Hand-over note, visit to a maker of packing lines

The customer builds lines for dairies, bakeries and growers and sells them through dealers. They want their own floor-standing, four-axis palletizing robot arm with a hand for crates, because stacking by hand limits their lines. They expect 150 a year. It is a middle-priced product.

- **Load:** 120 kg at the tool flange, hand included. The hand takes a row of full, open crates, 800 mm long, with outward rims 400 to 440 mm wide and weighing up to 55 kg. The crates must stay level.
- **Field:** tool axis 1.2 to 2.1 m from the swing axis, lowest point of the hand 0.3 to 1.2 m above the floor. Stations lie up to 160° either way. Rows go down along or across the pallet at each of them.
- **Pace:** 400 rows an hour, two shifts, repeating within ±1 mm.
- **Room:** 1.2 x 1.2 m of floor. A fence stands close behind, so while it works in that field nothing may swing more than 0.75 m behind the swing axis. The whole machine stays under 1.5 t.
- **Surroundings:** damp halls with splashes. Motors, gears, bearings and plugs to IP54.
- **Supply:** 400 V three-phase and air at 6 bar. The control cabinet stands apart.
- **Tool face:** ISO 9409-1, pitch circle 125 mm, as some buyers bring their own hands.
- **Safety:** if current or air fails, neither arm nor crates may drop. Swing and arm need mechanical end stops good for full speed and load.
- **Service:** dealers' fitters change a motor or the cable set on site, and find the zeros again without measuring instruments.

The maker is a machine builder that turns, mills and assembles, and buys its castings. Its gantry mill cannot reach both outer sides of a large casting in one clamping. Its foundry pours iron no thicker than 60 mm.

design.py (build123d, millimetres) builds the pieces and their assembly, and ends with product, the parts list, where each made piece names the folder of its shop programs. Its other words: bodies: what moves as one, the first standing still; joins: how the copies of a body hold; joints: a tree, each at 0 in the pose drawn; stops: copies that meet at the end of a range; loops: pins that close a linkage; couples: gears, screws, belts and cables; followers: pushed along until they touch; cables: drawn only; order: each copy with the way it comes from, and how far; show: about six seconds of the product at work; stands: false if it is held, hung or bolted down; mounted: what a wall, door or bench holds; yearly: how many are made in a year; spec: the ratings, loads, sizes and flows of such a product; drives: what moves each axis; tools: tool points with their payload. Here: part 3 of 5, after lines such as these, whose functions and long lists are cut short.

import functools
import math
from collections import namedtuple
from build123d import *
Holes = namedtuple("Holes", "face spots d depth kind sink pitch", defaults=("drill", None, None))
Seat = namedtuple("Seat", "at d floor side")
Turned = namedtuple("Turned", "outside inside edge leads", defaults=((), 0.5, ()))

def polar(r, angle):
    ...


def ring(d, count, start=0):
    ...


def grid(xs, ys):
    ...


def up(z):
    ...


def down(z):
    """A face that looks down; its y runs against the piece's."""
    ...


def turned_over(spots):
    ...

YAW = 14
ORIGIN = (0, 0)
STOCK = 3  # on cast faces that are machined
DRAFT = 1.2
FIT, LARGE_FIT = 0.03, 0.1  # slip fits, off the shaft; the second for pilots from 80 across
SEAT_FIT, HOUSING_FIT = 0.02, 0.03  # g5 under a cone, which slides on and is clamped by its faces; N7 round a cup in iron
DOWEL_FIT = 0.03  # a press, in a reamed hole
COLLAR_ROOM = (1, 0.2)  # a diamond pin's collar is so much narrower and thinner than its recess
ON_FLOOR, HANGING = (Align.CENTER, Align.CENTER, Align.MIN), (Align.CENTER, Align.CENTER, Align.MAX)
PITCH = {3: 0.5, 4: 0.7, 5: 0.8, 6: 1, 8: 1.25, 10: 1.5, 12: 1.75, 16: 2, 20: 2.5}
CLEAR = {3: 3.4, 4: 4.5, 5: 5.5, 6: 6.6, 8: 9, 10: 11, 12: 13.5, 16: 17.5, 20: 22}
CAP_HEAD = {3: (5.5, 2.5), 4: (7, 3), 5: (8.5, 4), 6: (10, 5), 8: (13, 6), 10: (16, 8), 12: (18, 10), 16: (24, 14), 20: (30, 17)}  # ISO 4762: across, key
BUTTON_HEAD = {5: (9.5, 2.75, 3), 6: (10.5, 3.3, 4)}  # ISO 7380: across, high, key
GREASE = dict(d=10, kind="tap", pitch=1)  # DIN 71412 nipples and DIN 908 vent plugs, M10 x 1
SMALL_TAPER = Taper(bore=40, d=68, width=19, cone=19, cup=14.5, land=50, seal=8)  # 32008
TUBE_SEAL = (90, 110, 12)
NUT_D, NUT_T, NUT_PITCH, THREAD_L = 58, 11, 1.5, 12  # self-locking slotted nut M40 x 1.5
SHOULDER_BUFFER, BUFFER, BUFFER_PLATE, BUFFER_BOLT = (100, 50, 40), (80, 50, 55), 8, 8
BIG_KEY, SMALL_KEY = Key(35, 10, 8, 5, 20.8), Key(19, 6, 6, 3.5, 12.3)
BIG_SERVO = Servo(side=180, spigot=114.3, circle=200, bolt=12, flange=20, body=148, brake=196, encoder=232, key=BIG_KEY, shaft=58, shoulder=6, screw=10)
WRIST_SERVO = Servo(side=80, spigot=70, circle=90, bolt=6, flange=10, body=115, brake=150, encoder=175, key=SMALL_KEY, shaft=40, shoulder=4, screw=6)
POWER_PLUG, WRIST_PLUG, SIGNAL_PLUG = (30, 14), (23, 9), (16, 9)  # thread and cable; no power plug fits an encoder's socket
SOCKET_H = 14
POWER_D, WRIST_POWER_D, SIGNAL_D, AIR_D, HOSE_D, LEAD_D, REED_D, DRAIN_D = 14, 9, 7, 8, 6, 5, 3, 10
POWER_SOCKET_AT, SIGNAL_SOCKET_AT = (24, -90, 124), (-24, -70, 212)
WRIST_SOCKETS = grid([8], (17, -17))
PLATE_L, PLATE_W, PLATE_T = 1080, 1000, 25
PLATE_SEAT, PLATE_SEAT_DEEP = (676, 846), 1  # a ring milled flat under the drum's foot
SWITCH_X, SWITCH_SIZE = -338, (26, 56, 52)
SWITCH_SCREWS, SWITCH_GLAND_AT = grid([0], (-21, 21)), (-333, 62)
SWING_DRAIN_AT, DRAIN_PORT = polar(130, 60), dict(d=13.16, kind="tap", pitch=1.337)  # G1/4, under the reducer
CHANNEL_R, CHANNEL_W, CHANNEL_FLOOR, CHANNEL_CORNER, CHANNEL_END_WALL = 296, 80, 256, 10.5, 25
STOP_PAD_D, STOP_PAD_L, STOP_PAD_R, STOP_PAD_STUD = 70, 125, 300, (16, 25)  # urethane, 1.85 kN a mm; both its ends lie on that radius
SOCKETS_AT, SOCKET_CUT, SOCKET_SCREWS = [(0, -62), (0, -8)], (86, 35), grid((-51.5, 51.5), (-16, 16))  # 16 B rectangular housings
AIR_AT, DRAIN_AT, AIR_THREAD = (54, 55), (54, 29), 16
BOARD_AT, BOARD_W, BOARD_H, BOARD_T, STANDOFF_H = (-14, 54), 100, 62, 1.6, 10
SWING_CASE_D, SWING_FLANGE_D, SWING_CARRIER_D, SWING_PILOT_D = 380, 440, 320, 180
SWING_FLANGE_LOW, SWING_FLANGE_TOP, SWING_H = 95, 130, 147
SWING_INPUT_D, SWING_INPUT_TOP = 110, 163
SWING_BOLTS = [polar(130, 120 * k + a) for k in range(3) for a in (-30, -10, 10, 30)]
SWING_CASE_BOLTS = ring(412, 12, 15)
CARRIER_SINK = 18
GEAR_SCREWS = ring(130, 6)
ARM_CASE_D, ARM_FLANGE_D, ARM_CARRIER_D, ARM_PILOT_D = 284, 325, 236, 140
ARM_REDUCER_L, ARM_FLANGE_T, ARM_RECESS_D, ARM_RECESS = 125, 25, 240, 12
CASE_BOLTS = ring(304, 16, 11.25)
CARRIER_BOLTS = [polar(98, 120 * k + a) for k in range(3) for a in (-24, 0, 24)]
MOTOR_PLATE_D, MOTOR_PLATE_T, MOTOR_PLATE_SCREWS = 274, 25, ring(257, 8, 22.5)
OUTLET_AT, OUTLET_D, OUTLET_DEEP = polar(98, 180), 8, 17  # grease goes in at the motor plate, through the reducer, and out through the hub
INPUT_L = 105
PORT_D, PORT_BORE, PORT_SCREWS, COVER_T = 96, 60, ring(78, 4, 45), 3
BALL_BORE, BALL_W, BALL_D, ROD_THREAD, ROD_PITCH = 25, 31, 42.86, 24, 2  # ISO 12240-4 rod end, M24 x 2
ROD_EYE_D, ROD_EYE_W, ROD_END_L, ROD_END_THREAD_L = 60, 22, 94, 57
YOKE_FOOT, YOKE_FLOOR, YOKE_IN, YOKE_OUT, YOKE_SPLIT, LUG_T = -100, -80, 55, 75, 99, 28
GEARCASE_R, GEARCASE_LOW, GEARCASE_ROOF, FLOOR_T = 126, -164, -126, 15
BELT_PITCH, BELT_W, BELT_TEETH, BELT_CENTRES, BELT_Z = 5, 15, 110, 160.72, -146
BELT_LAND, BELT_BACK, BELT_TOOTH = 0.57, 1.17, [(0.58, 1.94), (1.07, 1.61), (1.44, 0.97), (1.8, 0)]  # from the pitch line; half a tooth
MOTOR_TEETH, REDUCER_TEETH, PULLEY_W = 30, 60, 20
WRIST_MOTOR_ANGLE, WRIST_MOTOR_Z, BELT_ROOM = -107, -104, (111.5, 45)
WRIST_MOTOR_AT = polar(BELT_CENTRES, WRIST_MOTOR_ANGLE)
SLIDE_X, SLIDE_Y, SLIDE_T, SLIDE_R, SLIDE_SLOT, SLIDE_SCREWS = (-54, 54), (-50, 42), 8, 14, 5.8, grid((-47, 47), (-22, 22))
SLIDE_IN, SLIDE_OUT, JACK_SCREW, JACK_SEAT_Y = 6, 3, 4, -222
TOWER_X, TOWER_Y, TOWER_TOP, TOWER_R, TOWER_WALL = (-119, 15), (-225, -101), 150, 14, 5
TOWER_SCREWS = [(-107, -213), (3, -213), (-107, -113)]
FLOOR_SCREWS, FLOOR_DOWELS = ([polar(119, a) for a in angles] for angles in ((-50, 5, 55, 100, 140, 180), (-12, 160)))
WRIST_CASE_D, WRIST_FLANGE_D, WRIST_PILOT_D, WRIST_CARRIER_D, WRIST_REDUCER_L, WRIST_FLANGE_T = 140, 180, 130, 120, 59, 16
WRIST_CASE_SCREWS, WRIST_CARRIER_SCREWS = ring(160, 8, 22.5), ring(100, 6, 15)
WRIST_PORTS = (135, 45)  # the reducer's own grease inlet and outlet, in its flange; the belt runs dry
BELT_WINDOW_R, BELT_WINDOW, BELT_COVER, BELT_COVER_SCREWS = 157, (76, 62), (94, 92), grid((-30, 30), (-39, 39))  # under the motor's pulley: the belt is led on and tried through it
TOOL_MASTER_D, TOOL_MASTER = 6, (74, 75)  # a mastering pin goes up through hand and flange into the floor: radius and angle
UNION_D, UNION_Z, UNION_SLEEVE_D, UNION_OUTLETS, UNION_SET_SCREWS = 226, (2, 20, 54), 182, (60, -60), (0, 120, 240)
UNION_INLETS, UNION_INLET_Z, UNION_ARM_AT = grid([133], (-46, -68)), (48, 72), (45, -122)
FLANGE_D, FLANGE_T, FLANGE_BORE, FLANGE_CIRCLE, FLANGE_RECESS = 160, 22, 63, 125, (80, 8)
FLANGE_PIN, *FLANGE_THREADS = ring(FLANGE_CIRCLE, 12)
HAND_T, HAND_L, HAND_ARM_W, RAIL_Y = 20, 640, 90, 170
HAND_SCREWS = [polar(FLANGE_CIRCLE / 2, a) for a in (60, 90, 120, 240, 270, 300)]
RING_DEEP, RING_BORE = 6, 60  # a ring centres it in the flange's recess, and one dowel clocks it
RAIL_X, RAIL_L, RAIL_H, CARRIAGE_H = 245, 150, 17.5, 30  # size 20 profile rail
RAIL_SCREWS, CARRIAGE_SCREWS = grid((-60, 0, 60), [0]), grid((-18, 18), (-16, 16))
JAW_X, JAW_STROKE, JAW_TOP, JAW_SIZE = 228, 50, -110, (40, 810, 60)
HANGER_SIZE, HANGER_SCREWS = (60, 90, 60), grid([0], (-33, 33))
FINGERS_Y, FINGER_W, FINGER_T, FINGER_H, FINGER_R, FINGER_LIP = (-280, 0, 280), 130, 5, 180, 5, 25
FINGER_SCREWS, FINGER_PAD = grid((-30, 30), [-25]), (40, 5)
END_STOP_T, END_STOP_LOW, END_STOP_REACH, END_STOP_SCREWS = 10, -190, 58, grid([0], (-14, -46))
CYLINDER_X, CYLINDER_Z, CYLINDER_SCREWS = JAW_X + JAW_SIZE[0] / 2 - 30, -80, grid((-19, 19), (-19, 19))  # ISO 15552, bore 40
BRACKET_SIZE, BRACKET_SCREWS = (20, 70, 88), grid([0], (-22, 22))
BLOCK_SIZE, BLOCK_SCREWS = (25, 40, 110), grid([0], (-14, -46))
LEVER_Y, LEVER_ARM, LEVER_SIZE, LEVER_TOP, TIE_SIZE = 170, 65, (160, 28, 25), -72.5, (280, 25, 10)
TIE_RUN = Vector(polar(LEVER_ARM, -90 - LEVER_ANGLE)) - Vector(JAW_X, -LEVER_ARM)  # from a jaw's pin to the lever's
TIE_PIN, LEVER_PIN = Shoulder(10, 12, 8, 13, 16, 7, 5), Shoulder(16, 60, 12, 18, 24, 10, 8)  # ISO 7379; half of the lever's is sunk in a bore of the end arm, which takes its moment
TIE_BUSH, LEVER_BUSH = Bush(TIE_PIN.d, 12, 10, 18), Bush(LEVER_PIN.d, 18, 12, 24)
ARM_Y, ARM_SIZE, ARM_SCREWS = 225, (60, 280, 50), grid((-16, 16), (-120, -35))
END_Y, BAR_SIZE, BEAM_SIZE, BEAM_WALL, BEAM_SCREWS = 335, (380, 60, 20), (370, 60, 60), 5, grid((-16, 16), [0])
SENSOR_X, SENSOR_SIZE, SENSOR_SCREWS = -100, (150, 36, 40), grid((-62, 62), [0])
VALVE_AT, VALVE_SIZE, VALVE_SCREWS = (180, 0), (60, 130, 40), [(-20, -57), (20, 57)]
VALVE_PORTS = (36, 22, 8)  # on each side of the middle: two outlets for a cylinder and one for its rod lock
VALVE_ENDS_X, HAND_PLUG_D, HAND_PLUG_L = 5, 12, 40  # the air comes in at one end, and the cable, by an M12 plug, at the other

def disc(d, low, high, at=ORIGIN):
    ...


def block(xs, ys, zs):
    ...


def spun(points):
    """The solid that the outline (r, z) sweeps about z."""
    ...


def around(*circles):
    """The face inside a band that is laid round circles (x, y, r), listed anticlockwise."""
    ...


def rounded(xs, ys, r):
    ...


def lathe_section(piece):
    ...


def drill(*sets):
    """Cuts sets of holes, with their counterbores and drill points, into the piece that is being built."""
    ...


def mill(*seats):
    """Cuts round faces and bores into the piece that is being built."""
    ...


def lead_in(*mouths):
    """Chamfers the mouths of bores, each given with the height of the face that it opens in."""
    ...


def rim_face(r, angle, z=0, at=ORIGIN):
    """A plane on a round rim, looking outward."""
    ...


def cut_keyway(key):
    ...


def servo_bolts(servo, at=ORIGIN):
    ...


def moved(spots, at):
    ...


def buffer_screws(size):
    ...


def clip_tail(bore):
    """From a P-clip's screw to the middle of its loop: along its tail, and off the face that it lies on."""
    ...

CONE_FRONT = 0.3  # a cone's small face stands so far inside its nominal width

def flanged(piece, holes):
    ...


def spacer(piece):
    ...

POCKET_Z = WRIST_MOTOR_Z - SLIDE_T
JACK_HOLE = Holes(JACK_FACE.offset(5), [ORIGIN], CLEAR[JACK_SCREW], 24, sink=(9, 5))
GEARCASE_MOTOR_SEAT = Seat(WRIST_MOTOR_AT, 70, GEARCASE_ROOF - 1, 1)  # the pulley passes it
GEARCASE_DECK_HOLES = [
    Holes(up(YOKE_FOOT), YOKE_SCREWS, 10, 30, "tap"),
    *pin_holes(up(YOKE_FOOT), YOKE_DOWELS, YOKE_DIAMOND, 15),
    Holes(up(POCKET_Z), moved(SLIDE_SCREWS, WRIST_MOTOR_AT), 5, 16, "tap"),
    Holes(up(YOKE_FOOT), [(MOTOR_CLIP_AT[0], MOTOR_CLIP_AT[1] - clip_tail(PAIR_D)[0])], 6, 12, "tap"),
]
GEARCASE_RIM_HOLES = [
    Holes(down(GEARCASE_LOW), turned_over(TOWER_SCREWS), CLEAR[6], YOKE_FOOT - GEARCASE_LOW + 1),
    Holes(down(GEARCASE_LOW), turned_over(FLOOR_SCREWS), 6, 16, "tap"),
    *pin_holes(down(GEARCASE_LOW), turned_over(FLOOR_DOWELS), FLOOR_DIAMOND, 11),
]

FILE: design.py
def gearcase_outline(grown=0):
    (left, right), near = TOWER_X, TOWER_Y[0]
    return around((0, 0, GEARCASE_R + grown), (left + TOWER_R, near + TOWER_R, TOWER_R + grown), (right - TOWER_R, near + TOWER_R, TOWER_R + grown))


def motor_pocket(inset=0):
    room = 1 - inset
    return Pos(*WRIST_MOTOR_AT, POCKET_Z) * rounded((SLIDE_X[0] - room, SLIDE_X[1] + room), (SLIDE_Y[0] - SLIDE_OUT - room, SLIDE_Y[1] + SLIDE_IN + room), SLIDE_R + 1)


def gearcase_form():
    with BuildPart() as form:
        extrude(Pos(0, 0, YOKE_FOOT + STOCK) * gearcase_outline(1.5), GEARCASE_LOW - YOKE_FOOT - 2 * STOCK, taper=DRAFT)
        room = around((0, 0, BELT_ROOM[0]), (*WRIST_MOTOR_AT, BELT_ROOM[1]))
        extrude(Pos(0, 0, GEARCASE_LOW - STOCK) * room, GEARCASE_ROOF - GEARCASE_LOW + STOCK, taper=1.5, mode=Mode.SUBTRACT)
    return form.part


def make_wrist_gearcase():
    with BuildPart() as case:
        add(gearcase_form())
        split(bisect_by=up(GEARCASE_LOW))
        split(bisect_by=up(YOKE_FOOT), keep=Keep.BOTTOM)
        extrude(motor_pocket(), 20, dir=(0, 0, 1), mode=Mode.SUBTRACT)
        mill(GEARCASE_MOTOR_SEAT)
        lead_in((GEARCASE_MOTOR_SEAT, POCKET_Z))
        drill(*GEARCASE_DECK_HOLES, *GEARCASE_RIM_HOLES, JACK_HOLE)
    return case.part


SLIDE_SEAT = Seat(ORIGIN, WRIST_SERVO.spigot, -SLIDE_T - 0.5, 1)
SLIDE_HOLES = [Holes(up(0), servo_bolts(WRIST_SERVO), 6, SLIDE_T + 3, "tap")]
JACK_THREAD = Holes(Plane((0, SLIDE_Y[0], -SLIDE_T / 2), (1, 0, 0), (0, -1, 0)), [ORIGIN], JACK_SCREW, 17, "tap")


def slide_outline():
    with BuildSketch() as outline:
        add(rounded(SLIDE_X, SLIDE_Y, SLIDE_R))
        Circle(WRIST_SERVO.spigot / 2 - 2, mode=Mode.SUBTRACT)
        with Locations(*moved(SLIDE_SCREWS, (0, (SLIDE_OUT - SLIDE_IN) / 2))):
            SlotCenterToCenter(SLIDE_IN + SLIDE_OUT, SLIDE_SLOT, rotation=90, mode=Mode.SUBTRACT)
    return outline.sketch


def make_motor_slide():
    with BuildPart() as slide:
        extrude(slide_outline(), -SLIDE_T)
        mill(SLIDE_SEAT)
        lead_in((SLIDE_SEAT, 0))
        drill(*SLIDE_HOLES, JACK_THREAD)
    return slide.part


FLOOR_MASTER_AT = polar(*TOOL_MASTER)
FLOOR_SEAT = Seat(ORIGIN, WRIST_PILOT_D, 1, -1)
BELT_HATCH = Rot(0, 0, WRIST_MOTOR_ANGLE) * Pos(BELT_WINDOW_R, 0)

FLOOR_HOLES = [Holes(down(-FLOOR_T), turned_over(TOWER_SCREWS + FLOOR_SCREWS), CLEAR[6], FLOOR_T + 1), Holes(down(-FLOOR_T), WRIST_CASE_SCREWS, 8, FLOOR_T + 3, "tap"),
               Holes(down(-FLOOR_T), turned_over([*FLOOR_DOWELS, FLOOR_MASTER_AT]), 6, FLOOR_T + 1.5, "ream"), Holes(down(-FLOOR_T), turned_over([UNION_ARM_AT]), 6, FLOOR_T + 3, "tap")]
BELT_COVER_HOLES = Holes(Plane(BELT_HATCH * down(-FLOOR_T).location), BELT_COVER_SCREWS, 5, 10, "tap")


def belt_window():
    return BELT_HATCH * rounded(*((-size / 2, size / 2) for size in BELT_WINDOW), 12)


def make_wrist_floor():
    with BuildPart() as floor:
        extrude(gearcase_outline(), -FLOOR_T)
        extrude(belt_window(), -FLOOR_T, mode=Mode.SUBTRACT)
        mill(FLOOR_SEAT)
        lead_in((FLOOR_SEAT, -FLOOR_T))
        drill(*FLOOR_HOLES, BELT_COVER_HOLES)
    return floor.part


def make_belt_cover():
    with BuildPart() as cover:
        with BuildSketch():
            RectangleRounded(*BELT_COVER, 12)
            with Locations(*BELT_COVER_SCREWS):
                Circle(CLEAR[5] / 2, mode=Mode.SUBTRACT)
        extrude(amount=COVER_T)
    return cover.part


TOWER_NOTCH, NOTCH_PITCH = (-153, 32, 20), 14  # for the motor's two cables: middle, width, height
TOWER_HOLES = [Holes(down(YOKE_FOOT), turned_over(TOWER_SCREWS), 6, 18, "tap")]


def tower_form():
    with BuildPart() as form:
        extrude(Pos(0, 0, YOKE_FOOT - STOCK) * rounded(TOWER_X, TOWER_Y, TOWER_R), TOWER_TOP - YOKE_FOOT + STOCK, taper=DRAFT)
        fillet(form.edges().group_by(Axis.Z)[-1], 6)
    return form.part


def tower_core():
    inside = [(low + TOWER_WALL, high - TOWER_WALL) for low, high in (TOWER_X, TOWER_Y)]
    middle, width, height = TOWER_NOTCH
    with BuildPart() as core:
        extrude(Pos(0, 0, YOKE_FOOT - STOCK) * rounded(*inside, TOWER_R - 3), TOWER_TOP - YOKE_FOOT + STOCK - TOWER_WALL, taper=DRAFT)
        fillet(core.edges().group_by(Axis.Z)[-1], 4)
        for spot in TOWER_SCREWS:
            add(disc(21, YOKE_FOOT - STOCK, YOKE_FOOT + 28, spot), mode=Mode.SUBTRACT)
        add(block((TOWER_X[0] - 8, TOWER_X[0] + 20), (middle - width / 2, middle + width / 2), (YOKE_FOOT - STOCK, YOKE_FOOT + height)))
    return core.part


def make_wrist_cover():
    with BuildPart() as cover:
        add(tower_form())
        add(tower_core(), mode=Mode.SUBTRACT)
        split(bisect_by=up(YOKE_FOOT))
        drill(*TOWER_HOLES)
    return cover.part


GEAR_WASHER = Turned([(24, 0, 4)], [(CLEAR[6], 0, 4)])
TOOL_FLANGE = Turned([(FLANGE_D, 0, FLANGE_T)], [(FLANGE_RECESS[0], 0, FLANGE_RECESS[1]), (FLANGE_BORE, FLANGE_RECESS[1], FLANGE_T)], 1)
FLANGE_HOLES = [Holes(down(0), turned_over(WRIST_CARRIER_SCREWS), CLEAR[8], FLANGE_T + 1, sink=(14, 10)), Holes(down(0), FLANGE_THREADS, 10, FLANGE_T + 4, "tap"),
                Holes(down(0), [FLANGE_PIN], 10, 14, "ream"), Holes(down(0), turned_over([polar(*TOOL_MASTER)]), TOOL_MASTER_D, FLANGE_T + 1.5, "ream")]


def make_gear_washer():
    with BuildPart() as washer:
        revolve(lathe_section(GEAR_WASHER))
    return washer.part


def make_tool_flange():
    return flanged(TOOL_FLANGE, FLANGE_HOLES)


# Hand

def both_ways(spots):
    return spots + [(-x, -y) for x, y in spots]


BRACKET_X = CYLINDER_X + BRACKET_SIZE[0] / 2
RAILS_AT = grid((RAIL_X, -RAIL_X), (-RAIL_Y, RAIL_Y))
HAND_RECESS = Seat(ORIGIN, FLANGE_RECESS[0], -RING_DEEP, 1)
RING_H = RING_DEEP + FLANGE_RECESS[1] - 0.2
CENTRING_RING = Turned([(FLANGE_RECESS[0] - LARGE_FIT, 0, RING_H)], [(RING_BORE, 0, RING_H)], 1)
HAND_HOLES = [
    Holes(up(0), HAND_SCREWS, CLEAR[10], HAND_T + 1),
    Holes(up(0), [FLANGE_PIN], 10 - DOWEL_FIT, HAND_T + 1, "ream"),
    Holes(up(0), both_ways(moved(BRACKET_SCREWS, (BRACKET_X, 0)) + moved(ARM_SCREWS, (0, ARM_Y))), CLEAR[8], HAND_T + 1, sink=(15, 9)),
    Holes(up(0), [spot for at in RAILS_AT for spot in moved(RAIL_SCREWS, at)] + moved(VALVE_SCREWS, VALVE_AT), 5, HAND_T + 2, "tap"),
    Holes(up(0), [polar(*TOOL_MASTER)], CLEAR[TOOL_MASTER_D], HAND_T + 1),
]


def hand_outline():
    with BuildSketch() as outline:
        with Locations((0, RAIL_Y), (0, -RAIL_Y)):
            Rectangle(HAND_L, HAND_ARM_W)
        Rectangle(190, 2 * RAIL_Y)
        Rectangle(2 * (CYLINDER_X + BRACKET_SIZE[0]) + 10, 130)
        fillet(outline.vertices(), 15)
    return outline.sketch


def make_hand_plate():
    with BuildPart() as plate:
        extrude(hand_outline(), -HAND_T)
        mill(HAND_RECESS)
        lead_in((HAND_RECESS, 0))
        drill(*HAND_HOLES)
    return plate.part


def make_centring_ring():
    return spacer(CENTRING_RING)


def end_face(x, z):
    """A plane that looks along +x; its x is the piece's y."""
    return Plane((x, 0, z), (0, 1, 0), (1, 0, 0))


LEVER_PIN_Z = LEVER_PIN.length - LEVER_SIZE[2] - 1.5  # its shoulder's end, over the lever's top
LEVER_PIN_SEAT = Seat((0, LEVER_Y - ARM_Y), LEVER_PIN.d, LEVER_TOP + LEVER_PIN_Z + HAND_T, -1)
ARM_HOLES = [Holes(up(0), ARM_SCREWS, 8, 20, "tap"), Holes(down(-ARM_SIZE[2]), turned_over(moved(BEAM_SCREWS, (0, END_Y - ARM_Y))), 8, 20, "tap"),
             Holes(down(-ARM_SIZE[2]), [(0, ARM_Y - LEVER_Y)], LEVER_PIN.thread, ARM_SIZE[2] + 4, "tap")]
BAR_HOLES = [Holes(up(0), BEAM_SCREWS, CLEAR[8], BAR_SIZE[2] + 1)]
BEAM_HOLES = [Holes(up(0), BEAM_SCREWS, CLEAR[8], BEAM_WALL + 1), Holes(down(-BEAM_SIZE[2]), BEAM_SCREWS, 16, BEAM_WALL + 1),
              Holes(down(-BEAM_SIZE[2]), moved(SENSOR_SCREWS, (SENSOR_X, 0)), 5, BEAM_WALL + 2, "tap")]
HANGER_SINK = 25
HANGER_HOLES = [Holes(down(-HANGER_SIZE[2]), CARRIAGE_SCREWS, 6, HANGER_SIZE[2] + 0.2, sink=(10, HANGER_SINK)), Holes(down(-HANGER_SIZE[2]), HANGER_SCREWS, 8, 22, "tap")]
JAW_SCREWS = [spot for y in (-RAIL_Y, RAIL_Y) for spot in moved(HANGER_SCREWS, (0, y))]
JAW_FACE = Plane((-JAW_SIZE[0] / 2, 0, 0), (0, -1, 0), (-1, 0, 0))  # the inner one
JAW_BACK = end_face(JAW_SIZE[0] / 2, 0)
JAW_ENDS = [Plane((0, way * JAW_SIZE[1] / 2, 0), (-way, 0, 0), (0, way, 0)) for way in (-1, 1)]
JAW_HOLES = [Holes(down(-JAW_SIZE[2]), JAW_SCREWS, CLEAR[8], JAW_SIZE[2] + 1, sink=(15, 25)), Holes(JAW_FACE, [spot for y in FINGERS_Y for spot in moved(FINGER_SCREWS, (y, 0))], 8, 20, "tap"),
             Holes(JAW_BACK, BLOCK_SCREWS, 8, 23, "tap"), *(Holes(end, END_STOP_SCREWS, 8, 23, "tap") for end in JAW_ENDS),
             Holes(up(0), grid([0], (LEVER_Y - LEVER_ARM, -LEVER_Y - LEVER_ARM)), 8, 16, "tap")]  # one for the right jaw's tie bar, one for the left's
BRACKET_FACE = end_face(BRACKET_SIZE[0] / 2, CYLINDER_Z + HAND_T)
BRACKET_HOLES = [Holes(BRACKET_FACE, [ORIGIN], 36, BRACKET_SIZE[0] + 1), Holes(BRACKET_FACE, CYLINDER_SCREWS, CLEAR[6], BRACKET_SIZE[0] + 1), Holes(up(0), BRACKET_SCREWS, 8, 18, "tap")]
BLOCK_FACE = end_face(BLOCK_SIZE[0], 0)
BLOCK_HOLES = [Holes(BLOCK_FACE, [(0, CYLINDER_Z - JAW_TOP)], 12, BLOCK_SIZE[0] + 3, "tap", pitch=1.25), Holes(BLOCK_FACE, BLOCK_SCREWS, CLEAR[8], BLOCK_SIZE[0] + 1)]
LEVER_HOLES = [Holes(down(-LEVER_SIZE[2]), [ORIGIN], LEVER_BUSH.d - DOWEL_FIT, LEVER_SIZE[2] + 2, "ream"), Holes(down(-LEVER_SIZE[2]), ring(2 * LEVER_ARM, 2), 8, 16, "tap")]
TIE_HOLES = [Holes(up(TIE_SIZE[2]), ring(TIE_RUN.length, 2), TIE_BUSH.d - DOWEL_FIT, TIE_SIZE[2] + 2, "ream")]


def bar(size, holes, align):
    with BuildPart() as piece:
        Box(*size, align=align)
        drill(*holes)
    return piece.part


def make_end_arm():
    with BuildPart() as arm:
        Box(*ARM_SIZE, align=HANGING)
        mill(LEVER_PIN_SEAT)
        lead_in((LEVER_PIN_SEAT, -ARM_SIZE[2]))
        drill(*ARM_HOLES)
    return arm.part


def make_end_bar():
    return bar(BAR_SIZE, BAR_HOLES, HANGING)


def make_jaw_hanger():
    return bar(HANGER_SIZE, HANGER_HOLES, HANGING)


def make_jaw_beam():
    return bar(JAW_SIZE, JAW_HOLES, HANGING)


def make_cylinder_bracket():
    return bar(BRACKET_SIZE, BRACKET_HOLES, HANGING)


def make_drive_block():
    with BuildPart() as drive:
        with Locations((0, 0, -JAW_SIZE[2])):
            Box(*BLOCK_SIZE, align=(Align.MIN, Align.CENTER, Align.MIN))
        drill(*BLOCK_HOLES)
    return drive.part


def make_jaw_lever():
    return bar(LEVER_SIZE, LEVER_HOLES, HANGING)


def make_tie_bar():
    return bar(TIE_SIZE, TIE_HOLES, ON_FLOOR)


def make_end_stop():
    """A plate on the jaw beam's end; its foot comes in across the end of the row as the jaw shuts."""
    half, low = JAW_SIZE[0] / 2, -JAW_SIZE[2]
    with BuildPart() as stop:
        with BuildSketch() as outline:
            Polygon((half, 0), (-half, 0), (-half, low), (-END_STOP_REACH, low - 65), (-END_STOP_REACH, END_STOP_LOW), (-half, END_STOP_LOW), (-half, low - 75), (half, low - 10), align=None)
            fillet(outline.vertices(), 5)
            with Locations(*END_STOP_SCREWS):
                Circle(CLEAR[8] / 2, mode=Mode.SUBTRACT)
        extrude(amount=END_STOP_T)
    return stop.part


def make_guard_beam():
    length, width, height = BEAM_SIZE
    with BuildPart() as beam:
        with BuildSketch(Plane.YZ):
            with Locations((0, -height / 2)):
                RectangleRounded(width, height, 2 * BEAM_WALL)
                RectangleRounded(width - 2 * BEAM_WALL, height - 2 * BEAM_WALL, BEAM_WALL, mode=Mode.SUBTRACT)
        extrude(amount=length / 2, both=True)
        drill(*BEAM_HOLES)
    return beam.part


def make_finger():
    """A plate that hangs from the jaw beam; its lip goes under the crate's rim."""
    with BuildPart() as finger:
        with BuildSketch(Plane.YZ) as section:
            Polygon((0, 0), (0, FINGER_T), (FINGER_T - FINGER_H, FINGER_T), (FINGER_T - FINGER_H, FINGER_LIP), (-FINGER_H, FINGER_LIP), (-FINGER_H, 0), align=None)
            fillet(section.vertices().sort_by_distance((-FINGER_H, 0, 0))[0], FINGER_R + FINGER_T)
            fillet(section.vertices().sort_by_distance((FINGER_T - FINGER_H, FINGER_T, 0))[0], FINGER_R)
        extrude(amount=FINGER_W / 2, both=True)
        with Locations(*FINGER_SCREWS):
            Cylinder(CLEAR[8] / 2, 4 * FINGER_T, mode=Mode.SUBTRACT)
    return finger.part


def make_finger_pad():
    with BuildPart() as pad:
        with BuildSketch():
            RectangleRounded(FINGER_W, FINGER_PAD[0], 3, align=(Align.CENTER, Align.MIN))
        extrude(amount=FINGER_PAD[1])
    return pad.part



def hexagon(across_flats, low, high):
    return Solid.extrude(Face(Wire.make_polygon([(*polar(across_flats / math.sqrt(3), 60 * k), low) for k in range(6)])), (0, 0, high - low))


def shank(d, length):
    return spun([(0, 0), (d / 2, 0), (d / 2, 0.6 - length), (d / 2 - 0.6, -length), (0, -length)])


def tapped(d, face, spots, depth, pitch=None):
    """The list of a bought part's tapped holes."""
    ends = [[tuple(face.from_local_coords((*spot, z))) for z in (0, -depth)] for spot in spots]
    return [{"male": False, "d": d, "pitch": pitch or PITCH[d], "from": a, "to": b} for a, b in ends]


def stud(d, pitch, start, end):
    return [{"male": True, "d": d, "pitch": pitch, "from": start, "to": end}]


def sink_holes(d, face, spots, depth):
    add([face.location * disc(d, -depth, 0, spot) for spot in spots], mode=Mode.SUBTRACT)


@functools.cache
def make_cap_screw(d, length):
    across, key = CAP_HEAD[d]
    with BuildPart() as screw:
        add(spun([(0, 0), (across / 2, 0), (across / 2, 0.9 * d), (across / 2 - 0.1 * d, d), (0, d)]))
        add(hexagon(key, 0.45 * d, d), mode=Mode.SUBTRACT)
        add(shank(d, length))
    return screw.part


@functools.cache
def make_button_screw(d, length):
    across, high, key = BUTTON_HEAD[d]
    with BuildPart() as screw:
        add(spun([(0, 0), (across / 2, 0), (across / 2, 0.15 * high), (0.4 * across, 0.6 * high), (0.24 * across, high), (0, high)]))
        add(hexagon(key, 0.35 * high, high), mode=Mode.SUBTRACT)
        add(shank(d, length))
    return screw.part


def make_countersunk_screw():
    with BuildPart() as screw:
        add(spun([(0, 0), (11.2, 0), (5, -6.2), (5, -29.2), (4.2, -30), (0, -30)]))
        add(hexagon(6, -4, 0), mode=Mode.SUBTRACT)
    return screw.part


def make_ring(bore, d, high):
    with BuildPart() as part:
        Cylinder(d / 2, high, align=ON_FLOOR)
        Cylinder(bore / 2, high, align=ON_FLOOR, mode=Mode.SUBTRACT)
    return part.part


def make_dowel(d, length):
    with BuildPart() as dowel:
        revolve(lathe_section(Turned([(d, 0, length)], (), d / 10)))
    return dowel.part


def make_diamond_pin(size):
    """Its head is relieved along x, the way to the round dowel."""
    half, r = size.length / 2, (size.d - size.play) / 2
    reach = math.sqrt(r ** 2 - (size.land / 2) ** 2)
    with BuildPart() as pin:
        revolve(lathe_section(Turned([(size.d, 0, half), (2 * r, half, size.length)], (), size.d / 10)))
        with BuildSketch(up(half)):
            Circle(size.d)
            Polygon(*both_ways([(-size.land / 2, -reach), (0, -r - size.land / 2), (size.land / 2, -reach), (0.7 * r, 0)]), align=None, mode=Mode.SUBTRACT)
        extrude(amount=half, mode=Mode.SUBTRACT)
        across, deep = size.recess
        add(disc(across - COLLAR_ROOM[0], half - deep, half - COLLAR_ROOM[1]))
    return pin.part


def make_thin_nut(thread, high):
    flats = 1.5 * thread
    with BuildPart() as nut:
        add(hexagon(flats, 0, high))
        add(spun([(thread / 2, 0), (flats / 2, 0), (flats / 2 + 4, 3), (flats / 2 + 4, high - 3), (flats / 2, high), (thread / 2, high)]), mode=Mode.INTERSECT)
    return nut.part


def make_set_screw(d, length):
    with BuildPart() as screw:
        add(shank(d, length))
        add(hexagon(d / 2, -0.6 * d, 0), mode=Mode.SUBTRACT)
    return screw.part


def make_shoulder_screw(size):
    """Its shoulder stands on z = 0."""
    top = size.length + size.head_height
    with BuildPart() as screw:
        revolve(lathe_section(Turned([(size.thread, -size.thread_length, 0), (size.d - SEAT_FIT, 0, size.length), (size.head, size.length, top)])))
        add(hexagon(size.key, top - 0.8 * size.key, top), mode=Mode.SUBTRACT)
    return screw.part


def make_link_bush(size):
    with BuildPart() as bush:
        revolve(lathe_section(Turned([(size.flange, -1, 0), (size.d, 0, size.length - 1)], [(size.bore + 0.06, -1, size.length - 1)], 0.2)))
    return bush.part


def make_bearing_nut():
    with BuildPart() as nut:
        add(spun([(SMALL_TAPER.bore / 2, 0), (25, 0), (NUT_D / 2, 2.5), (NUT_D / 2, NUT_T), (SMALL_TAPER.bore / 2, NUT_T)]))
        with PolarLocations(NUT_D / 2, 4):
            Box(5, 6, 3 * NUT_T, mode=Mode.SUBTRACT)
    return nut.part


ROLLER_LEAN, ROLLER_TAPER = 13, 1.4


def roller_cone(taper):
    """How far the rollers' middle is from the apex of their cones, and that apex's height."""
    slant = (taper.bore + taper.d) / 4 / math.sin(math.radians(ROLLER_LEAN))
    return slant, taper.width - 0.53 * taper.cone - slant * math.cos(math.radians(ROLLER_LEAN))


def make_bearing_cup(taper):
    _, apex = roller_cone(taper)
    race = lambda z: (z - apex) * math.tan(math.radians(ROLLER_LEAN + ROLLER_TAPER)) + 0.04
    with BuildPart() as cup:
        add(spun([(race(0), 0), (taper.d / 2 - 1, 0), (taper.d / 2, 1), (taper.d / 2, taper.cup), (race(taper.cup), taper.cup)]))
    return cup.part


def make_bearing_cone(taper):
    slant, apex = roller_cone(taper)
    race = lambda z: (z - apex) * math.tan(math.radians(ROLLER_LEAN - ROLLER_TAPER)) + 0.15
    long, spread, bore = 0.66 * taper.cone, math.tan(math.radians(ROLLER_TAPER)), taper.bore / 2
    front, high = taper.width - taper.cone + CONE_FRONT, taper.width - 0.17 * taper.cone
    with BuildPart() as cone:
        add(spun([(bore, front), (race(front), front), (race(high), high), (race(high) + 2, high), (race(high) + 2, taper.width), (bore + 1, taper.width), (bore, taper.width - 1)]))
        with Locations(*[Rot(0, 0, 20 * k) * Pos(0, 0, apex) * Rot(0, ROLLER_LEAN, 0) * Pos(0, 0, slant) for k in range(18)]):
            Cone((slant - long / 2) * spread, (slant + long / 2) * spread, long)
    return cone.part


def make_lip_seal(shaft, d, width):
    """Its air side lies on z = 0."""
    r, deep = shaft / 2, (d - shaft) / 2
    with BuildPart() as seal:
        add(spun([(r + 0.93 * deep, 0), (d / 2, 0.1 * width), (d / 2, 0.9 * width), (r + 0.93 * deep, width), (r + 0.75 * deep, width), (r + 0.75 * deep, 0.28 * width),
                  (r + 0.36 * width, 0.28 * width), (r + 0.36 * width, 0.9 * width), (r + 0.23 * width, 0.95 * width), (r, 0.72 * width), (r + 0.2 * width, 0.28 * width), (r + 0.22 * width, 0)]))
    return seal.part


def make_o_ring():
    with BuildPart() as seal:
        Torus(234 / 2 + 1.5, 1.5)
    return seal.part


def make_rod_end():
    """The ball's bore runs along y, and the stud points to -z."""
    neck = -BALL_D / 4 - ROD_EYE_D / 4
    with BuildPart() as end:
        Cylinder(ROD_EYE_D / 2, ROD_EYE_W, rotation=(90, 0, 0))
        fillet(end.edges().filter_by(GeomType.CIRCLE), ROD_EYE_W * 0.15)
        add(spun([(0, neck), (ROD_THREAD * 0.58, neck), (ROD_THREAD * 0.56, -ROD_EYE_D / 2 - ROD_PITCH), (ROD_THREAD / 2, ROD_END_THREAD_L - ROD_END_L),
                  (ROD_THREAD / 2, ROD_PITCH - ROD_END_L), (ROD_THREAD / 2 - ROD_PITCH * 0.7, -ROD_END_L), (0, -ROD_END_L)]))
        with Locations((0, ROD_EYE_W / 2, 0), (0, -ROD_EYE_W / 2, 0)):
            Cylinder(BALL_D * 0.35 + ROD_EYE_D * 0.15, ROD_EYE_W * 0.1, rotation=(90, 0, 0), mode=Mode.SUBTRACT)
        Sphere(BALL_D / 2 + 0.03, mode=Mode.SUBTRACT)
    return end.part


def make_rod_end_ball():
    with BuildPart() as ball:
        Sphere(BALL_D / 2)
        Box(BALL_D, BALL_W, BALL_D, mode=Mode.INTERSECT)
        Cylinder(BALL_BORE / 2, BALL_W, rotation=(90, 0, 0), mode=Mode.SUBTRACT)
    return ball.part


def key_of(key, low, high):
    return Solid.extrude(Plane((key.shaft / 2 - key.depth, 0, 0), (0, 1, 0), (1, 0, 0)) * around((0, low + key.width / 2, key.width / 2), (0, high - key.width / 2, key.width / 2)), (key.height, 0, 0))


def socket_places(servo):
    """Where the power plug and the encoder's plug go: z out of the socket, x the way that the cable leaves."""
    if servo is BIG_SERVO:
        return [Plane(at, (0, 0, -1), (0, -1, 0)).location for at in (POWER_SOCKET_AT, SIGNAL_SOCKET_AT)]
    return [Pos(*spot, servo.encoder) * Rot(0, 0, 180) for spot in WRIST_SOCKETS]


def socket_thread(place, plug):
    return stud(plug[0], 1, tuple((place * Pos(0, 0, 2)).position), tuple((place * Pos(0, 0, SOCKET_H)).position))


def make_servo_stator(servo):
    """Flange, housing and winding. The flange's face is z = 0, and the shaft points to -z."""
    side, journal = servo.side, servo.key.shaft + 8
    with BuildPart() as stator:
        with BuildSketch():
            RectangleRounded(side, side, side / 8)
        extrude(amount=servo.flange)
        with BuildSketch(up(servo.flange)):
            Rectangle(side - 4, side - 4)
            Rectangle(1.16 * side, 1.16 * side, rotation=45, mode=Mode.INTERSECT)
            with Locations(*servo_bolts(servo)):
                Circle(1.25 * servo.bolt, mode=Mode.SUBTRACT)
        extrude(amount=servo.body - servo.flange)
        add(disc(servo.spigot - (LARGE_FIT if servo is BIG_SERVO else FIT), -3, 0))
        if servo is BIG_SERVO:
            with Locations(socket_places(servo)[0]):
                Box(46, 46, 12, align=HANGING)
                add(disc(POWER_PLUG[0], 0, SOCKET_H))
        add(disc(0.54 * side + 2, servo.flange + 8, servo.body - 8), mode=Mode.SUBTRACT)
        add(disc(journal + 0.1, -3, servo.body), mode=Mode.SUBTRACT)
        sink_holes(CLEAR[servo.bolt], up(servo.flange), servo_bolts(servo), servo.flange)
    return stator.part


def make_servo_rotor(servo):
    journal = servo.key.shaft + 8
    with BuildPart() as rotor:
        revolve(lathe_section(Turned([(servo.key.shaft - FIT / 2, -servo.shaft, -servo.shoulder), (journal, -servo.shoulder, servo.flange + 8.1), (0.54 * servo.side, servo.flange + 8.1, servo.body - 8.1),
                                      (journal, servo.body - 8.1, servo.brake - 5), (10, servo.brake - 5, servo.encoder - 12)])))
        add(key_of(servo.key, 3 - servo.shaft, -servo.shoulder - 4))
        sink_holes(servo.screw, down(-servo.shaft), [ORIGIN], 2.8 * servo.screw)
    return rotor.part


def make_servo_brake(servo):
    with BuildPart() as brake:
        revolve(lathe_section(Turned([(0.9 * servo.side, servo.body, servo.brake)], [(servo.key.shaft + 8.1, servo.body, servo.brake - 4), (12, servo.brake - 4, servo.brake)], 2)))
    return brake.part


def make_servo_encoder(servo):
    with BuildPart() as encoder:
        revolve(lathe_section(Turned([(min(0.85 * servo.side, 112), servo.brake, servo.encoder)], [(10.1, servo.brake, servo.encoder - 10), (0, servo.encoder - 10, servo.encoder)], 3)))
        for place, plug in list(zip(socket_places(servo), (WRIST_PLUG, SIGNAL_PLUG)))[servo is BIG_SERVO:]:
            with Locations(place):
                if servo is BIG_SERVO:
                    Box(28, 28, 36, align=HANGING)
                add(disc(plug[0], 0, SOCKET_H))
    return encoder.part


def plug_mouth(plug):
    return (plug[1] + 16, 0, SOCKET_H + (plug[1] + 9) / 2 + 2)


def make_angle_plug(plug):
    thread, cable = plug
    reach, _, high = plug_mouth(plug)
    with BuildPart() as body:
        revolve(lathe_section(Turned([(thread + 9, 1, SOCKET_H), (thread + 5, SOCKET_H, high + cable / 2 + 6)], (), 1.5)))
        add(Pos(0, 0, high) * Rot(0, 90, 0) * disc(cable + 9, 0, reach))
        add(disc(thread, 0, SOCKET_H), mode=Mode.SUBTRACT)
    return body.part


def make_swing_case():
    with BuildPart() as case:
        bore = SWING_CARRIER_D + 0.1
        revolve(lathe_section(Turned([(SWING_CASE_D - LARGE_FIT, 15, SWING_FLANGE_LOW), (SWING_FLANGE_D, SWING_FLANGE_LOW, SWING_FLANGE_TOP), (SWING_CASE_D - LARGE_FIT, SWING_FLANGE_TOP, SWING_H)],
                                     [(bore, 15, 44.95), (bore + 20, 44.95, 110.05), (bore, 110.05, SWING_H)], 1)))
        sink_holes(12, up(SWING_FLANGE_TOP), SWING_CASE_BOLTS, SWING_FLANGE_TOP - SWING_FLANGE_LOW)
    return case.part


def make_swing_carrier():
    with BuildPart() as carrier:
        bore = SWING_INPUT_D + 0.1
        revolve(lathe_section(Turned([(SWING_PILOT_D - LARGE_FIT, -6, 0), (SWING_CARRIER_D, 0, 45), (SWING_CARRIER_D + 20, 45, 110), (SWING_CARRIER_D, 110, SWING_H - 1)],
                                     [(TUBE_SEAL[0] + 1, -6, 59.95), (bore + 14, 59.95, 85.05), (bore, 85.05, SWING_H - 1)], 1)))
        sink_holes(CLEAR[16], up(SWING_H), SWING_BOLTS, SWING_H)
        sink_holes(26, up(SWING_H), SWING_BOLTS, CARRIER_SINK)
        sink_holes(DRAIN_D, up(SWING_H), [SWING_DRAIN_AT], SWING_H)  # the grease's way, through the discs
    return carrier.part


def make_swing_input():
    with BuildPart() as sleeve:
        revolve(lathe_section(Turned([(SWING_INPUT_D + 14, 60, 85), (SWING_INPUT_D, 85, SWING_H + 1), (150, SWING_H + 1, SWING_INPUT_TOP), (SWING_INPUT_D - FIT, SWING_INPUT_TOP, SWING_INPUT_TOP + 12)],
                                     [(TUBE_SEAL[0] + 4, 60, SWING_INPUT_TOP + 12)], 1)))
        sink_holes(8, up(SWING_INPUT_TOP), GEAR_SCREWS, 15)
    return sleeve.part


ARM_CARRIER_TOP = ARM_REDUCER_L - ARM_RECESS


def make_arm_reducer_case():
    with BuildPart() as case:
        bore, flange = ARM_CARRIER_D + 0.1, ARM_REDUCER_L - ARM_FLANGE_T
        revolve(lathe_section(Turned([(ARM_CASE_D - LARGE_FIT, 22, flange), (ARM_FLANGE_D, flange, ARM_REDUCER_L)],
                                     [(bore, 22, 39.95), (bore + 16, 39.95, 90.05), (bore, 90.05, ARM_CARRIER_TOP), (ARM_RECESS_D, ARM_CARRIER_TOP, ARM_REDUCER_L)], 1)))
        sink_holes(CLEAR[12], up(ARM_REDUCER_L), CASE_BOLTS, ARM_FLANGE_T)
        sink_holes(8, up(ARM_REDUCER_L), MOTOR_PLATE_SCREWS, 18)
    return case.part


def make_arm_reducer_carrier():
    with BuildPart() as carrier:
        revolve(lathe_section(Turned([(ARM_PILOT_D - LARGE_FIT, -5.9, 0), (ARM_CARRIER_D, 0, 40), (ARM_CARRIER_D + 16, 40, 90), (ARM_CARRIER_D, 90, ARM_CARRIER_TOP)], [(100, -5.9, 0), (0, 0, ARM_CARRIER_TOP)], 1)))
        sink_holes(CLEAR[16], up(ARM_CARRIER_TOP), CARRIER_BOLTS, ARM_CARRIER_TOP)
        sink_holes(26, up(ARM_CARRIER_TOP), CARRIER_BOLTS, CARRIER_SINK)
        sink_holes(54, up(ARM_CARRIER_TOP), [ORIGIN], 36)
        sink_holes(33, up(ARM_CARRIER_TOP), [ORIGIN], 80)
        sink_holes(OUTLET_D, up(ARM_CARRIER_TOP), [OUTLET_AT], ARM_CARRIER_TOP)  # the grease's way, through the discs
    return carrier.part


def make_input_gear():
    """The reducer's first pinion, which sits on the motor's shaft; z as the motor's."""
    top, end = -BIG_SERVO.shoulder, -BIG_SERVO.shaft - 1
    with BuildPart() as gear:
        revolve(lathe_section(Turned([(32, top - INPUT_L, end - 9), (52, end - 9, top)], [(20, top - INPUT_L, top - INPUT_L + 13), (CLEAR[BIG_SERVO.screw], top - INPUT_L + 13, end), (BIG_KEY.shaft, end, top)])))
        add(block((0, BIG_KEY.reach), (-BIG_KEY.width / 2, BIG_KEY.width / 2), (end, top)), mode=Mode.SUBTRACT)
    return gear.part


WRIST_PORT_FACES = [rim_face(WRIST_FLANGE_D / 2, angle, -WRIST_FLANGE_T / 2) for angle in WRIST_PORTS]


def make_wrist_reducer_case():
    with BuildPart() as case:
        bore = WRIST_CARRIER_D + 0.1
        revolve(lathe_section(Turned([(WRIST_CASE_D, -52, -WRIST_FLANGE_T), (WRIST_FLANGE_D, -WRIST_FLANGE_T, 0), (WRIST_PILOT_D - LARGE_FIT, 0, 9)],
                                     [(bore, -52, -40.05), (bore + 8, -40.05, -19.95), (bore, -19.95, 1), (25.1, 1, 9)])))
        sink_holes(CLEAR[8], up(0), WRIST_CASE_SCREWS, WRIST_FLANGE_T)
        sink_holes(CLEAR[TOOL_MASTER_D], up(0), [FLOOR_MASTER_AT], WRIST_FLANGE_T)
        for face in WRIST_PORT_FACES:
            sink_holes(GREASE["d"], face, [ORIGIN], 10)
            sink_holes(4, face, [ORIGIN], 31)
    return case.part


def make_wrist_reducer_carrier():
    with BuildPart() as carrier:
        low = -WRIST_REDUCER_L
        revolve(lathe_section(Turned([(FLANGE_BORE - FIT, low - 6, low), (WRIST_CARRIER_D, low, -40), (WRIST_CARRIER_D + 8, -40, -20), (WRIST_CARRIER_D, -20, 0)])))
        sink_holes(8, down(low), turned_over(WRIST_CARRIER_SCREWS), 18)
        sink_holes(33, up(0), [ORIGIN], 25.05)
    return carrier.part


WRIST_INPUT_SEAT = BELT_Z - PULLEY_W / 2 - GEARCASE_LOW + FLOOR_T
WRIST_INPUT_END = WRIST_INPUT_SEAT + PULLEY_W - 1


def make_wrist_reducer_input():
    with BuildPart() as shaft:
        revolve(lathe_section(Turned([(32.9, -25, 0.95), (25, 0.95, WRIST_INPUT_SEAT), (SMALL_KEY.shaft - FIT / 2, WRIST_INPUT_SEAT, WRIST_INPUT_END)])))
        add(key_of(SMALL_KEY, WRIST_INPUT_SEAT + 1.5, WRIST_INPUT_END - 1.5))
        sink_holes(6, up(WRIST_INPUT_END), [ORIGIN], 15)
    return shaft.part


def pitch_radius(teeth):
    return teeth * BELT_PITCH / 2 / math.pi


def toothed_pulley(teeth, blank):
    """Its teeth lie about z = 0."""
    r = pitch_radius(teeth) - BELT_LAND
    with BuildPart() as pulley:
        revolve(lathe_section(blank))
        with BuildSketch():
            flank = [(-1.1 * deep, 1.1 * along) for along, deep in BELT_TOOTH] + [(1, 2)]
            with PolarLocations(r, teeth):
                Polygon(*flank[::-1], *turned_over(flank), align=None)
        extrude(amount=next(high for d, _, high in blank.outside if d == 2 * r), both=True, mode=Mode.SUBTRACT)
        cut_keyway(SMALL_KEY)
    return pulley.part


PULLEY_SEAT = WRIST_MOTOR_Z - WRIST_SERVO.shaft - 1 - BELT_Z  # for the washer in the motor's pulley


def make_motor_pulley():
    d, half, top = 2 * (pitch_radius(MOTOR_TEETH) - BELT_LAND), PULLEY_W / 2, WRIST_MOTOR_Z - WRIST_SERVO.shoulder - BELT_Z
    return toothed_pulley(MOTOR_TEETH, Turned([(d, -half, half), (36, half, top)], [(26, -half, PULLEY_SEAT), (SMALL_KEY.shaft, PULLEY_SEAT, top)], 1))


def make_reducer_pulley():
    d, half = 2 * (pitch_radius(REDUCER_TEETH) - BELT_LAND), PULLEY_W / 2
    return toothed_pulley(REDUCER_TEETH, Turned([(100, -half, 1.5 - half), (d, 1.5 - half, half - 1.5), (100, half - 1.5, half)], [(SMALL_KEY.shaft, -half, half)], 0.3))


def on_belt(s, out):
    """The point that lies s along the belt from behind the reducer's pulley, and out beyond its pitch line; the motor's pulley is on +x."""
    big, small = pitch_radius(REDUCER_TEETH), pitch_radius(MOTOR_TEETH)
    lean = math.degrees(math.asin((big - small) / BELT_CENTRES))
    wrap, run = big * math.radians(90 + lean), BELT_CENTRES * math.cos(math.radians(lean))
    if s > wrap + run:
        return moved([polar(small + out, 90 - lean - math.degrees((s - wrap - run) / small))], (BELT_CENTRES, 0))[0]
    return moved([polar(big + out, 180 - math.degrees(min(s, wrap) / big))], polar(max(s - wrap, 0), -lean))[0]

def make_wrist_belt():
    tooth = [(-along, deep) for along, deep in BELT_TOOTH[::-1]] + BELT_TOOTH
    half = [on_belt(k * BELT_PITCH + along, -BELT_LAND - deep) for k in range(BELT_TEETH // 2 + 1) for along, deep in tooth][len(BELT_TOOTH):-len(BELT_TOOTH)]
    with BuildPart() as belt:
        with BuildSketch():
            add(around((0, 0, pitch_radius(REDUCER_TEETH) + BELT_BACK), (BELT_CENTRES, 0, pitch_radius(MOTOR_TEETH) + BELT_BACK)))
            Polygon(*half[::-1], *turned_over(half), align=None, mode=Mode.SUBTRACT)
        extrude(amount=BELT_W / 2, both=True)
    return belt.part


UNION_OUTLET_FACES, UNION_SCREW_FACES = ([rim_face(UNION_D / 2, angle, sum(UNION_Z[:2]) / 2) for angle in angles] for angles in (UNION_OUTLETS, UNION_SET_SCREWS))
UNION_INLET_FACES = [Plane((*spot, UNION_INLET_Z[1])) for spot in UNION_INLETS[::-1]]
UNION_WALL, NIPPLE_H = (UNION_D - FLANGE_D) / 2, 9


def line_ends(air, signal):
    """A push-in port for the air and an M12 socket, on the unit that is being built."""
    add([air.location * disc(14, -2, NIPPLE_H), signal.location * disc(HAND_PLUG_D, -2, SOCKET_H)])
    sink_holes(AIR_D, air.offset(NIPPLE_H), [ORIGIN], 17)


def make_union_rotor():
    low, collar, top = UNION_Z
    with BuildPart() as rotor:
        revolve(lathe_section(Turned([(UNION_D, low, collar), (UNION_SLEEVE_D, collar, top - 4), (UNION_SLEEVE_D + 8, top - 4, top)], [(FLANGE_D + LARGE_FIT, low, top)], 1)))
        line_ends(*UNION_OUTLET_FACES)
        for face in UNION_SCREW_FACES:
            sink_holes(6, face, [ORIGIN], UNION_WALL + 1)
    return rotor.part


def make_union_stator():
    """Its springy arm only keeps it from turning."""
    _, collar, top = UNION_Z
    floor, (x, y), (_, v) = FLANGE_T + WRIST_REDUCER_L, *UNION_INLETS
    reach = math.hypot(*UNION_ARM_AT)
    with BuildPart() as stator:
        revolve(lathe_section(Turned([(UNION_D, collar + 0.5, top)], [(UNION_SLEEVE_D + 0.1, collar + 0.5, top - 4.05), (UNION_SLEEVE_D + 8.1, top - 4.05, top)], 1)))
        add(block((x - 40, x + 12), (v - 12, y + 12), UNION_INLET_Z))
        line_ends(*UNION_INLET_FACES)
        with Locations(Rot(0, 0, math.degrees(math.atan2(*UNION_ARM_AT[::-1])))):
            add(block((UNION_D / 2 - 9, UNION_D / 2 - 7), (-12, 12), (top, floor)))
            add(block((UNION_D / 2 - 9, reach + 9), (-12, 12), (floor - 2, floor)))
        sink_holes(CLEAR[6], up(floor), [UNION_ARM_AT], 2)
    return stator.part


def make_hand_plug():
    with BuildPart() as plug:
        revolve(lathe_section(Turned([(16, 1, SOCKET_H + 2), (13, SOCKET_H + 2, HAND_PLUG_L)], [(HAND_PLUG_D, 1, SOCKET_H), (0, SOCKET_H, HAND_PLUG_L)])))
    return plug.part


def make_grease_nipple():
    with BuildPart() as nipple:
        add(hexagon(11, 0, 4))
        add(spun([(0, 4), (3, 4), (2.2, 7.5), (3.25, 9), (3.25, 10), (2, 12), (0, 12)]))
        add(shank(GREASE["d"], 5.5))
    return nipple.part


def make_vent_plug():
    with BuildPart() as plug:
        add(disc(14, 0, 3))
        add(shank(GREASE["d"], 8))
        add(hexagon(5, -2, 3), mode=Mode.SUBTRACT)
    return plug.part


def make_gland(thread, cable):
    with BuildPart() as gland:
        add(hexagon(thread + 4, 0, 5))
        add(spun([(0, 5), (thread / 2 + 1.5, 5), (thread / 2 + 1.5, thread), (cable / 2 + 2, thread + 6), (0, thread + 6)]))
        add(shank(thread, 8))
        add(disc(cable + 1, -10, 50), mode=Mode.SUBTRACT)
    return gland.part


def make_grommet(d, wall, holes):
    """holes: (across, x) of each way through it."""
    with BuildPart() as grommet:
        revolve(lathe_section(Turned([(d + 8, -3, 0), (d, 0, wall), (d + 8, wall, wall + 3)], (), 1)))
        add([disc(across, -3, wall + 3, (x, 0)) for across, x in holes], mode=Mode.SUBTRACT)
    return grommet.part


def make_notch_grommet():
    _, width, height = TOWER_NOTCH
    with BuildPart() as grommet:
        add(block((0, TOWER_WALL), (-width / 2, width / 2), (0, height)))
        for x in (-2, TOWER_WALL):
            add(block((x, x + 2), (-width / 2 - 3, width / 2 + 3), (0, height + 3)))
        for y, d in ((NOTCH_PITCH / 2, WRIST_POWER_D), (-NOTCH_PITCH / 2, SIGNAL_D)):
            add(end_face(0, height / 2).location * disc(d, -3, TOWER_WALL + 3, (y, 0)), mode=Mode.SUBTRACT)
    return grommet.part


def make_earth_stud():
    with BuildPart() as earth:
        add(hexagon(10, 0, 5))
        add(disc(6, 5, 16))
        add(shank(6, 14))
    return earth.part


def make_buffer(size):
    """Its screws bear on the steel plate in its foot."""
    with BuildPart() as buffer:
        Box(*size, align=ON_FLOOR)
        fillet(buffer.edges().filter_by(Axis.Z) + buffer.edges().group_by(Axis.Z)[-1], 3)
        sink_holes(CLEAR[BUFFER_BOLT], up(size[2]), buffer_screws(size), size[2])
        sink_holes(CAP_HEAD[BUFFER_BOLT][0] + 1, up(size[2]), buffer_screws(size), size[2] - BUFFER_PLATE)
    return buffer.part


def make_stop_pad():
    with BuildPart() as pad:
        Cylinder(STOP_PAD_D / 2, STOP_PAD_L, align=ON_FLOOR)
        fillet(pad.edges().group_by(Axis.Z)[-1], CHANNEL_CORNER + 0.5)
        add(shank(*STOP_PAD_STUD))
    return pad.part


def make_clip(bore):
    """A P-clip. Its screw hole is on z; the loop's axis runs along y."""
    along, high = clip_tail(bore)
    with BuildPart() as clip:
        with BuildSketch(Plane.XZ):
            with Locations((along, high)):
                Circle(high)
            with Locations((along / 2 - 4, 1)):
                Rectangle(along + 8, 2)
            with Locations((along, high)):
                Circle(bore / 2, mode=Mode.SUBTRACT)
        extrude(amount=7.5, both=True)
        Cylinder(CLEAR[6] / 2, 5, mode=Mode.SUBTRACT)
    return clip.part


def make_panel_socket():
    with BuildPart() as socket:
        with BuildSketch():
            RectangleRounded(113, 44, 4)
        extrude(amount=5)
        with BuildSketch():
            RectangleRounded(93, 43, 5)
        extrude(amount=29)
        with BuildSketch(up(12)):
            RectangleRounded(85, 35, 3)
        extrude(amount=17, mode=Mode.SUBTRACT)
        with Locations((0, 0, 12)):
            with GridLocations(12, 16, 6, 2):
                Cylinder(2, 13, align=ON_FLOOR)
        Box(SOCKET_CUT[0] - 4, SOCKET_CUT[1] - 2, 20, align=HANGING)
        add([block((x - 1, x + 1), (-11, -7), (-42, -20)) for x in (-40, 40)] + [block((-41, 41), (-11, -7), (-42, -32))])  # the grip frame, to which the cables are clamped
        sink_holes(CLEAR[4], up(5), SOCKET_SCREWS, 5)
    return socket.part


def make_air_union():
    with BuildPart() as union:
        add(hexagon(19, 0, 6))
        add(disc(15, 6, 14))
        add(shank(AIR_THREAD, 22))
        add(disc(8, -22, 14), mode=Mode.SUBTRACT)
    return union.part


def make_drain_union():
    with BuildPart() as union:
        add(hexagon(19, 0, 6))
        add(disc(17, 6, 18))  # its cap
        add(shank(AIR_THREAD, 22))
        add(disc(DRAIN_D, -22, 14), mode=Mode.SUBTRACT)
    return union.part


def make_push_in_fitting(tube):
    with BuildPart() as fitting:
        add(hexagon(17, 0, 6))
        add(disc(tube + 6, 6, 15))
        add(shank(DRAIN_PORT["d"], 7))
        add(disc(tube, -7, 15), mode=Mode.SUBTRACT)
    return fitting.part


def make_standoff():
    with BuildPart() as standoff:
        add(hexagon(5.5, 0, STANDOFF_H))
        add(shank(3, 6))
        sink_holes(3, up(STANDOFF_H), [ORIGIN], 7)
    return standoff.part


def make_home_switch():
    width, length, high = SWITCH_SIZE
    with BuildPart() as switch:
        Box(width, length, 8, align=ON_FLOOR)
        Box(width, 30, high, align=ON_FLOOR)
        sink_holes(CLEAR[5], up(8), SWITCH_SCREWS, 8)
    return switch.part


def make_crate_sensor():
    with BuildPart() as sensor:
        Box(*SENSOR_SIZE, align=HANGING)
        fillet(sensor.edges().filter_by(Axis.X), 4)
        sink_holes(CLEAR[5], up(0), SENSOR_SCREWS, SENSOR_SIZE[2])
        sink_holes(16, down(-SENSOR_SIZE[2]), grid((-20, 20), [0]), 2)  # its two lenses
    return sensor.part


VALVE_END_FACES = [Plane((VALVE_ENDS_X, way * VALVE_SIZE[1] / 2, VALVE_SIZE[2] / 4), (1, 0, 0), (0, way, 0)) for way in (1, -1)]


def make_valve_block():
    width, length, high = VALVE_SIZE
    with BuildPart() as valve:
        Box(width, length, high / 2, align=ON_FLOOR)
        Box(26, length - 6, high, align=ON_FLOOR)
        with Locations(end_face(width / 2, high / 4).location):
            for port in both_ways(grid(VALVE_PORTS, [0])):
                add(disc(13, 0, NIPPLE_H, port))
                add(disc(HOSE_D, -8, NIPPLE_H, port), mode=Mode.SUBTRACT)
        line_ends(*VALVE_END_FACES)
        sink_holes(CLEAR[5], up(high / 2), VALVE_SCREWS, high / 2)
    return valve.part


def rail_bar(length, play):
    half, waist, high = 10 + play, 7.3 + play, RAIL_H
    flank = [(half, -play), (half, high * 0.45), (waist, high * 0.58), (waist, high * 0.68), (half, high * 0.8), (half, high + play)]
    return Solid.extrude(Face(Wire.make_polygon([(-length / 2, y, z) for y, z in flank + [(-y, z) for y, z in flank[::-1]]])), (length, 0, 0))


def make_rail():
    with BuildPart() as rail:
        add(rail_bar(RAIL_L, 0))
        sink_holes(6, up(RAIL_H), RAIL_SCREWS, RAIL_H)
        sink_holes(9.5, up(RAIL_H), RAIL_SCREWS, 8.5)
    return rail.part


def make_carriage():
    with BuildPart() as carriage:
        add(block((-25.25, 25.25), (-22, 22), (4.6, CARRIAGE_H)))
        add(block((-38.75, 38.75), (-21.3, 21.3), (4.6, CARRIAGE_H - 1.3)))
        add(rail_bar(80, 0.05), mode=Mode.SUBTRACT)
        sink_holes(5, up(CARRIAGE_H), CARRIAGE_SCREWS, 7)
    return carriage.part


CYLINDER_L, CYLINDER_CAP, CYLINDER_SIDE, LOCK_L = 155, 33, 54, 55  # the rod lock is built onto its front
CYLINDER_PORT_FACE = Plane((0, CYLINDER_SIDE / 2, 0), (1, 0, 0), (0, 1, 0))
CYLINDER_PORTS = grid([0], (LOCK_L / 2, LOCK_L + CYLINDER_CAP / 2, LOCK_L + CYLINDER_L - CYLINDER_CAP / 2))
BARREL_FRONT, BARREL_BACK = -LOCK_L - CYLINDER_CAP, CYLINDER_CAP - LOCK_L - CYLINDER_L


def make_cylinder_barrel():
    with BuildPart() as body:
        for z, length in ((0, LOCK_L + CYLINDER_CAP), (BARREL_BACK, CYLINDER_CAP)):
            with BuildSketch(up(z)):
                RectangleRounded(CYLINDER_SIDE, CYLINDER_SIDE, 5.4)
            extrude(amount=-length)
        with BuildSketch(up(BARREL_FRONT)):
            RectangleRounded(CYLINDER_SIDE - 3, CYLINDER_SIDE - 3, 6.5)
        extrude(amount=BARREL_BACK - BARREL_FRONT)
        add(disc(35, BARREL_BACK - CYLINDER_CAP - 4, 21.3))
        add(disc(40, BARREL_BACK, BARREL_FRONT), mode=Mode.SUBTRACT)
        add(disc(16.1, BARREL_FRONT, 22), mode=Mode.SUBTRACT)
        sink_holes(6, up(0), CYLINDER_SCREWS, 16)
        sink_holes(13.16, CYLINDER_PORT_FACE, CYLINDER_PORTS, 10)
    return body.part


def make_cylinder_rod():
    with BuildPart() as rod:
        revolve(lathe_section(Turned([(39.9, BARREL_BACK, BARREL_FRONT - JAW_STROKE), (16, BARREL_FRONT - JAW_STROKE, 30), (12, 30, 54)])))
    return rod.part


# Where the links stand

FLIP, ABOUT = Rot(180, 0, 0), Rot(0, 0, 180)
TURRET = Pos(0, 0, PLATE_T - PLATE_SEAT_DEEP)
BASE = TURRET * Rot(0, 0, YAW)
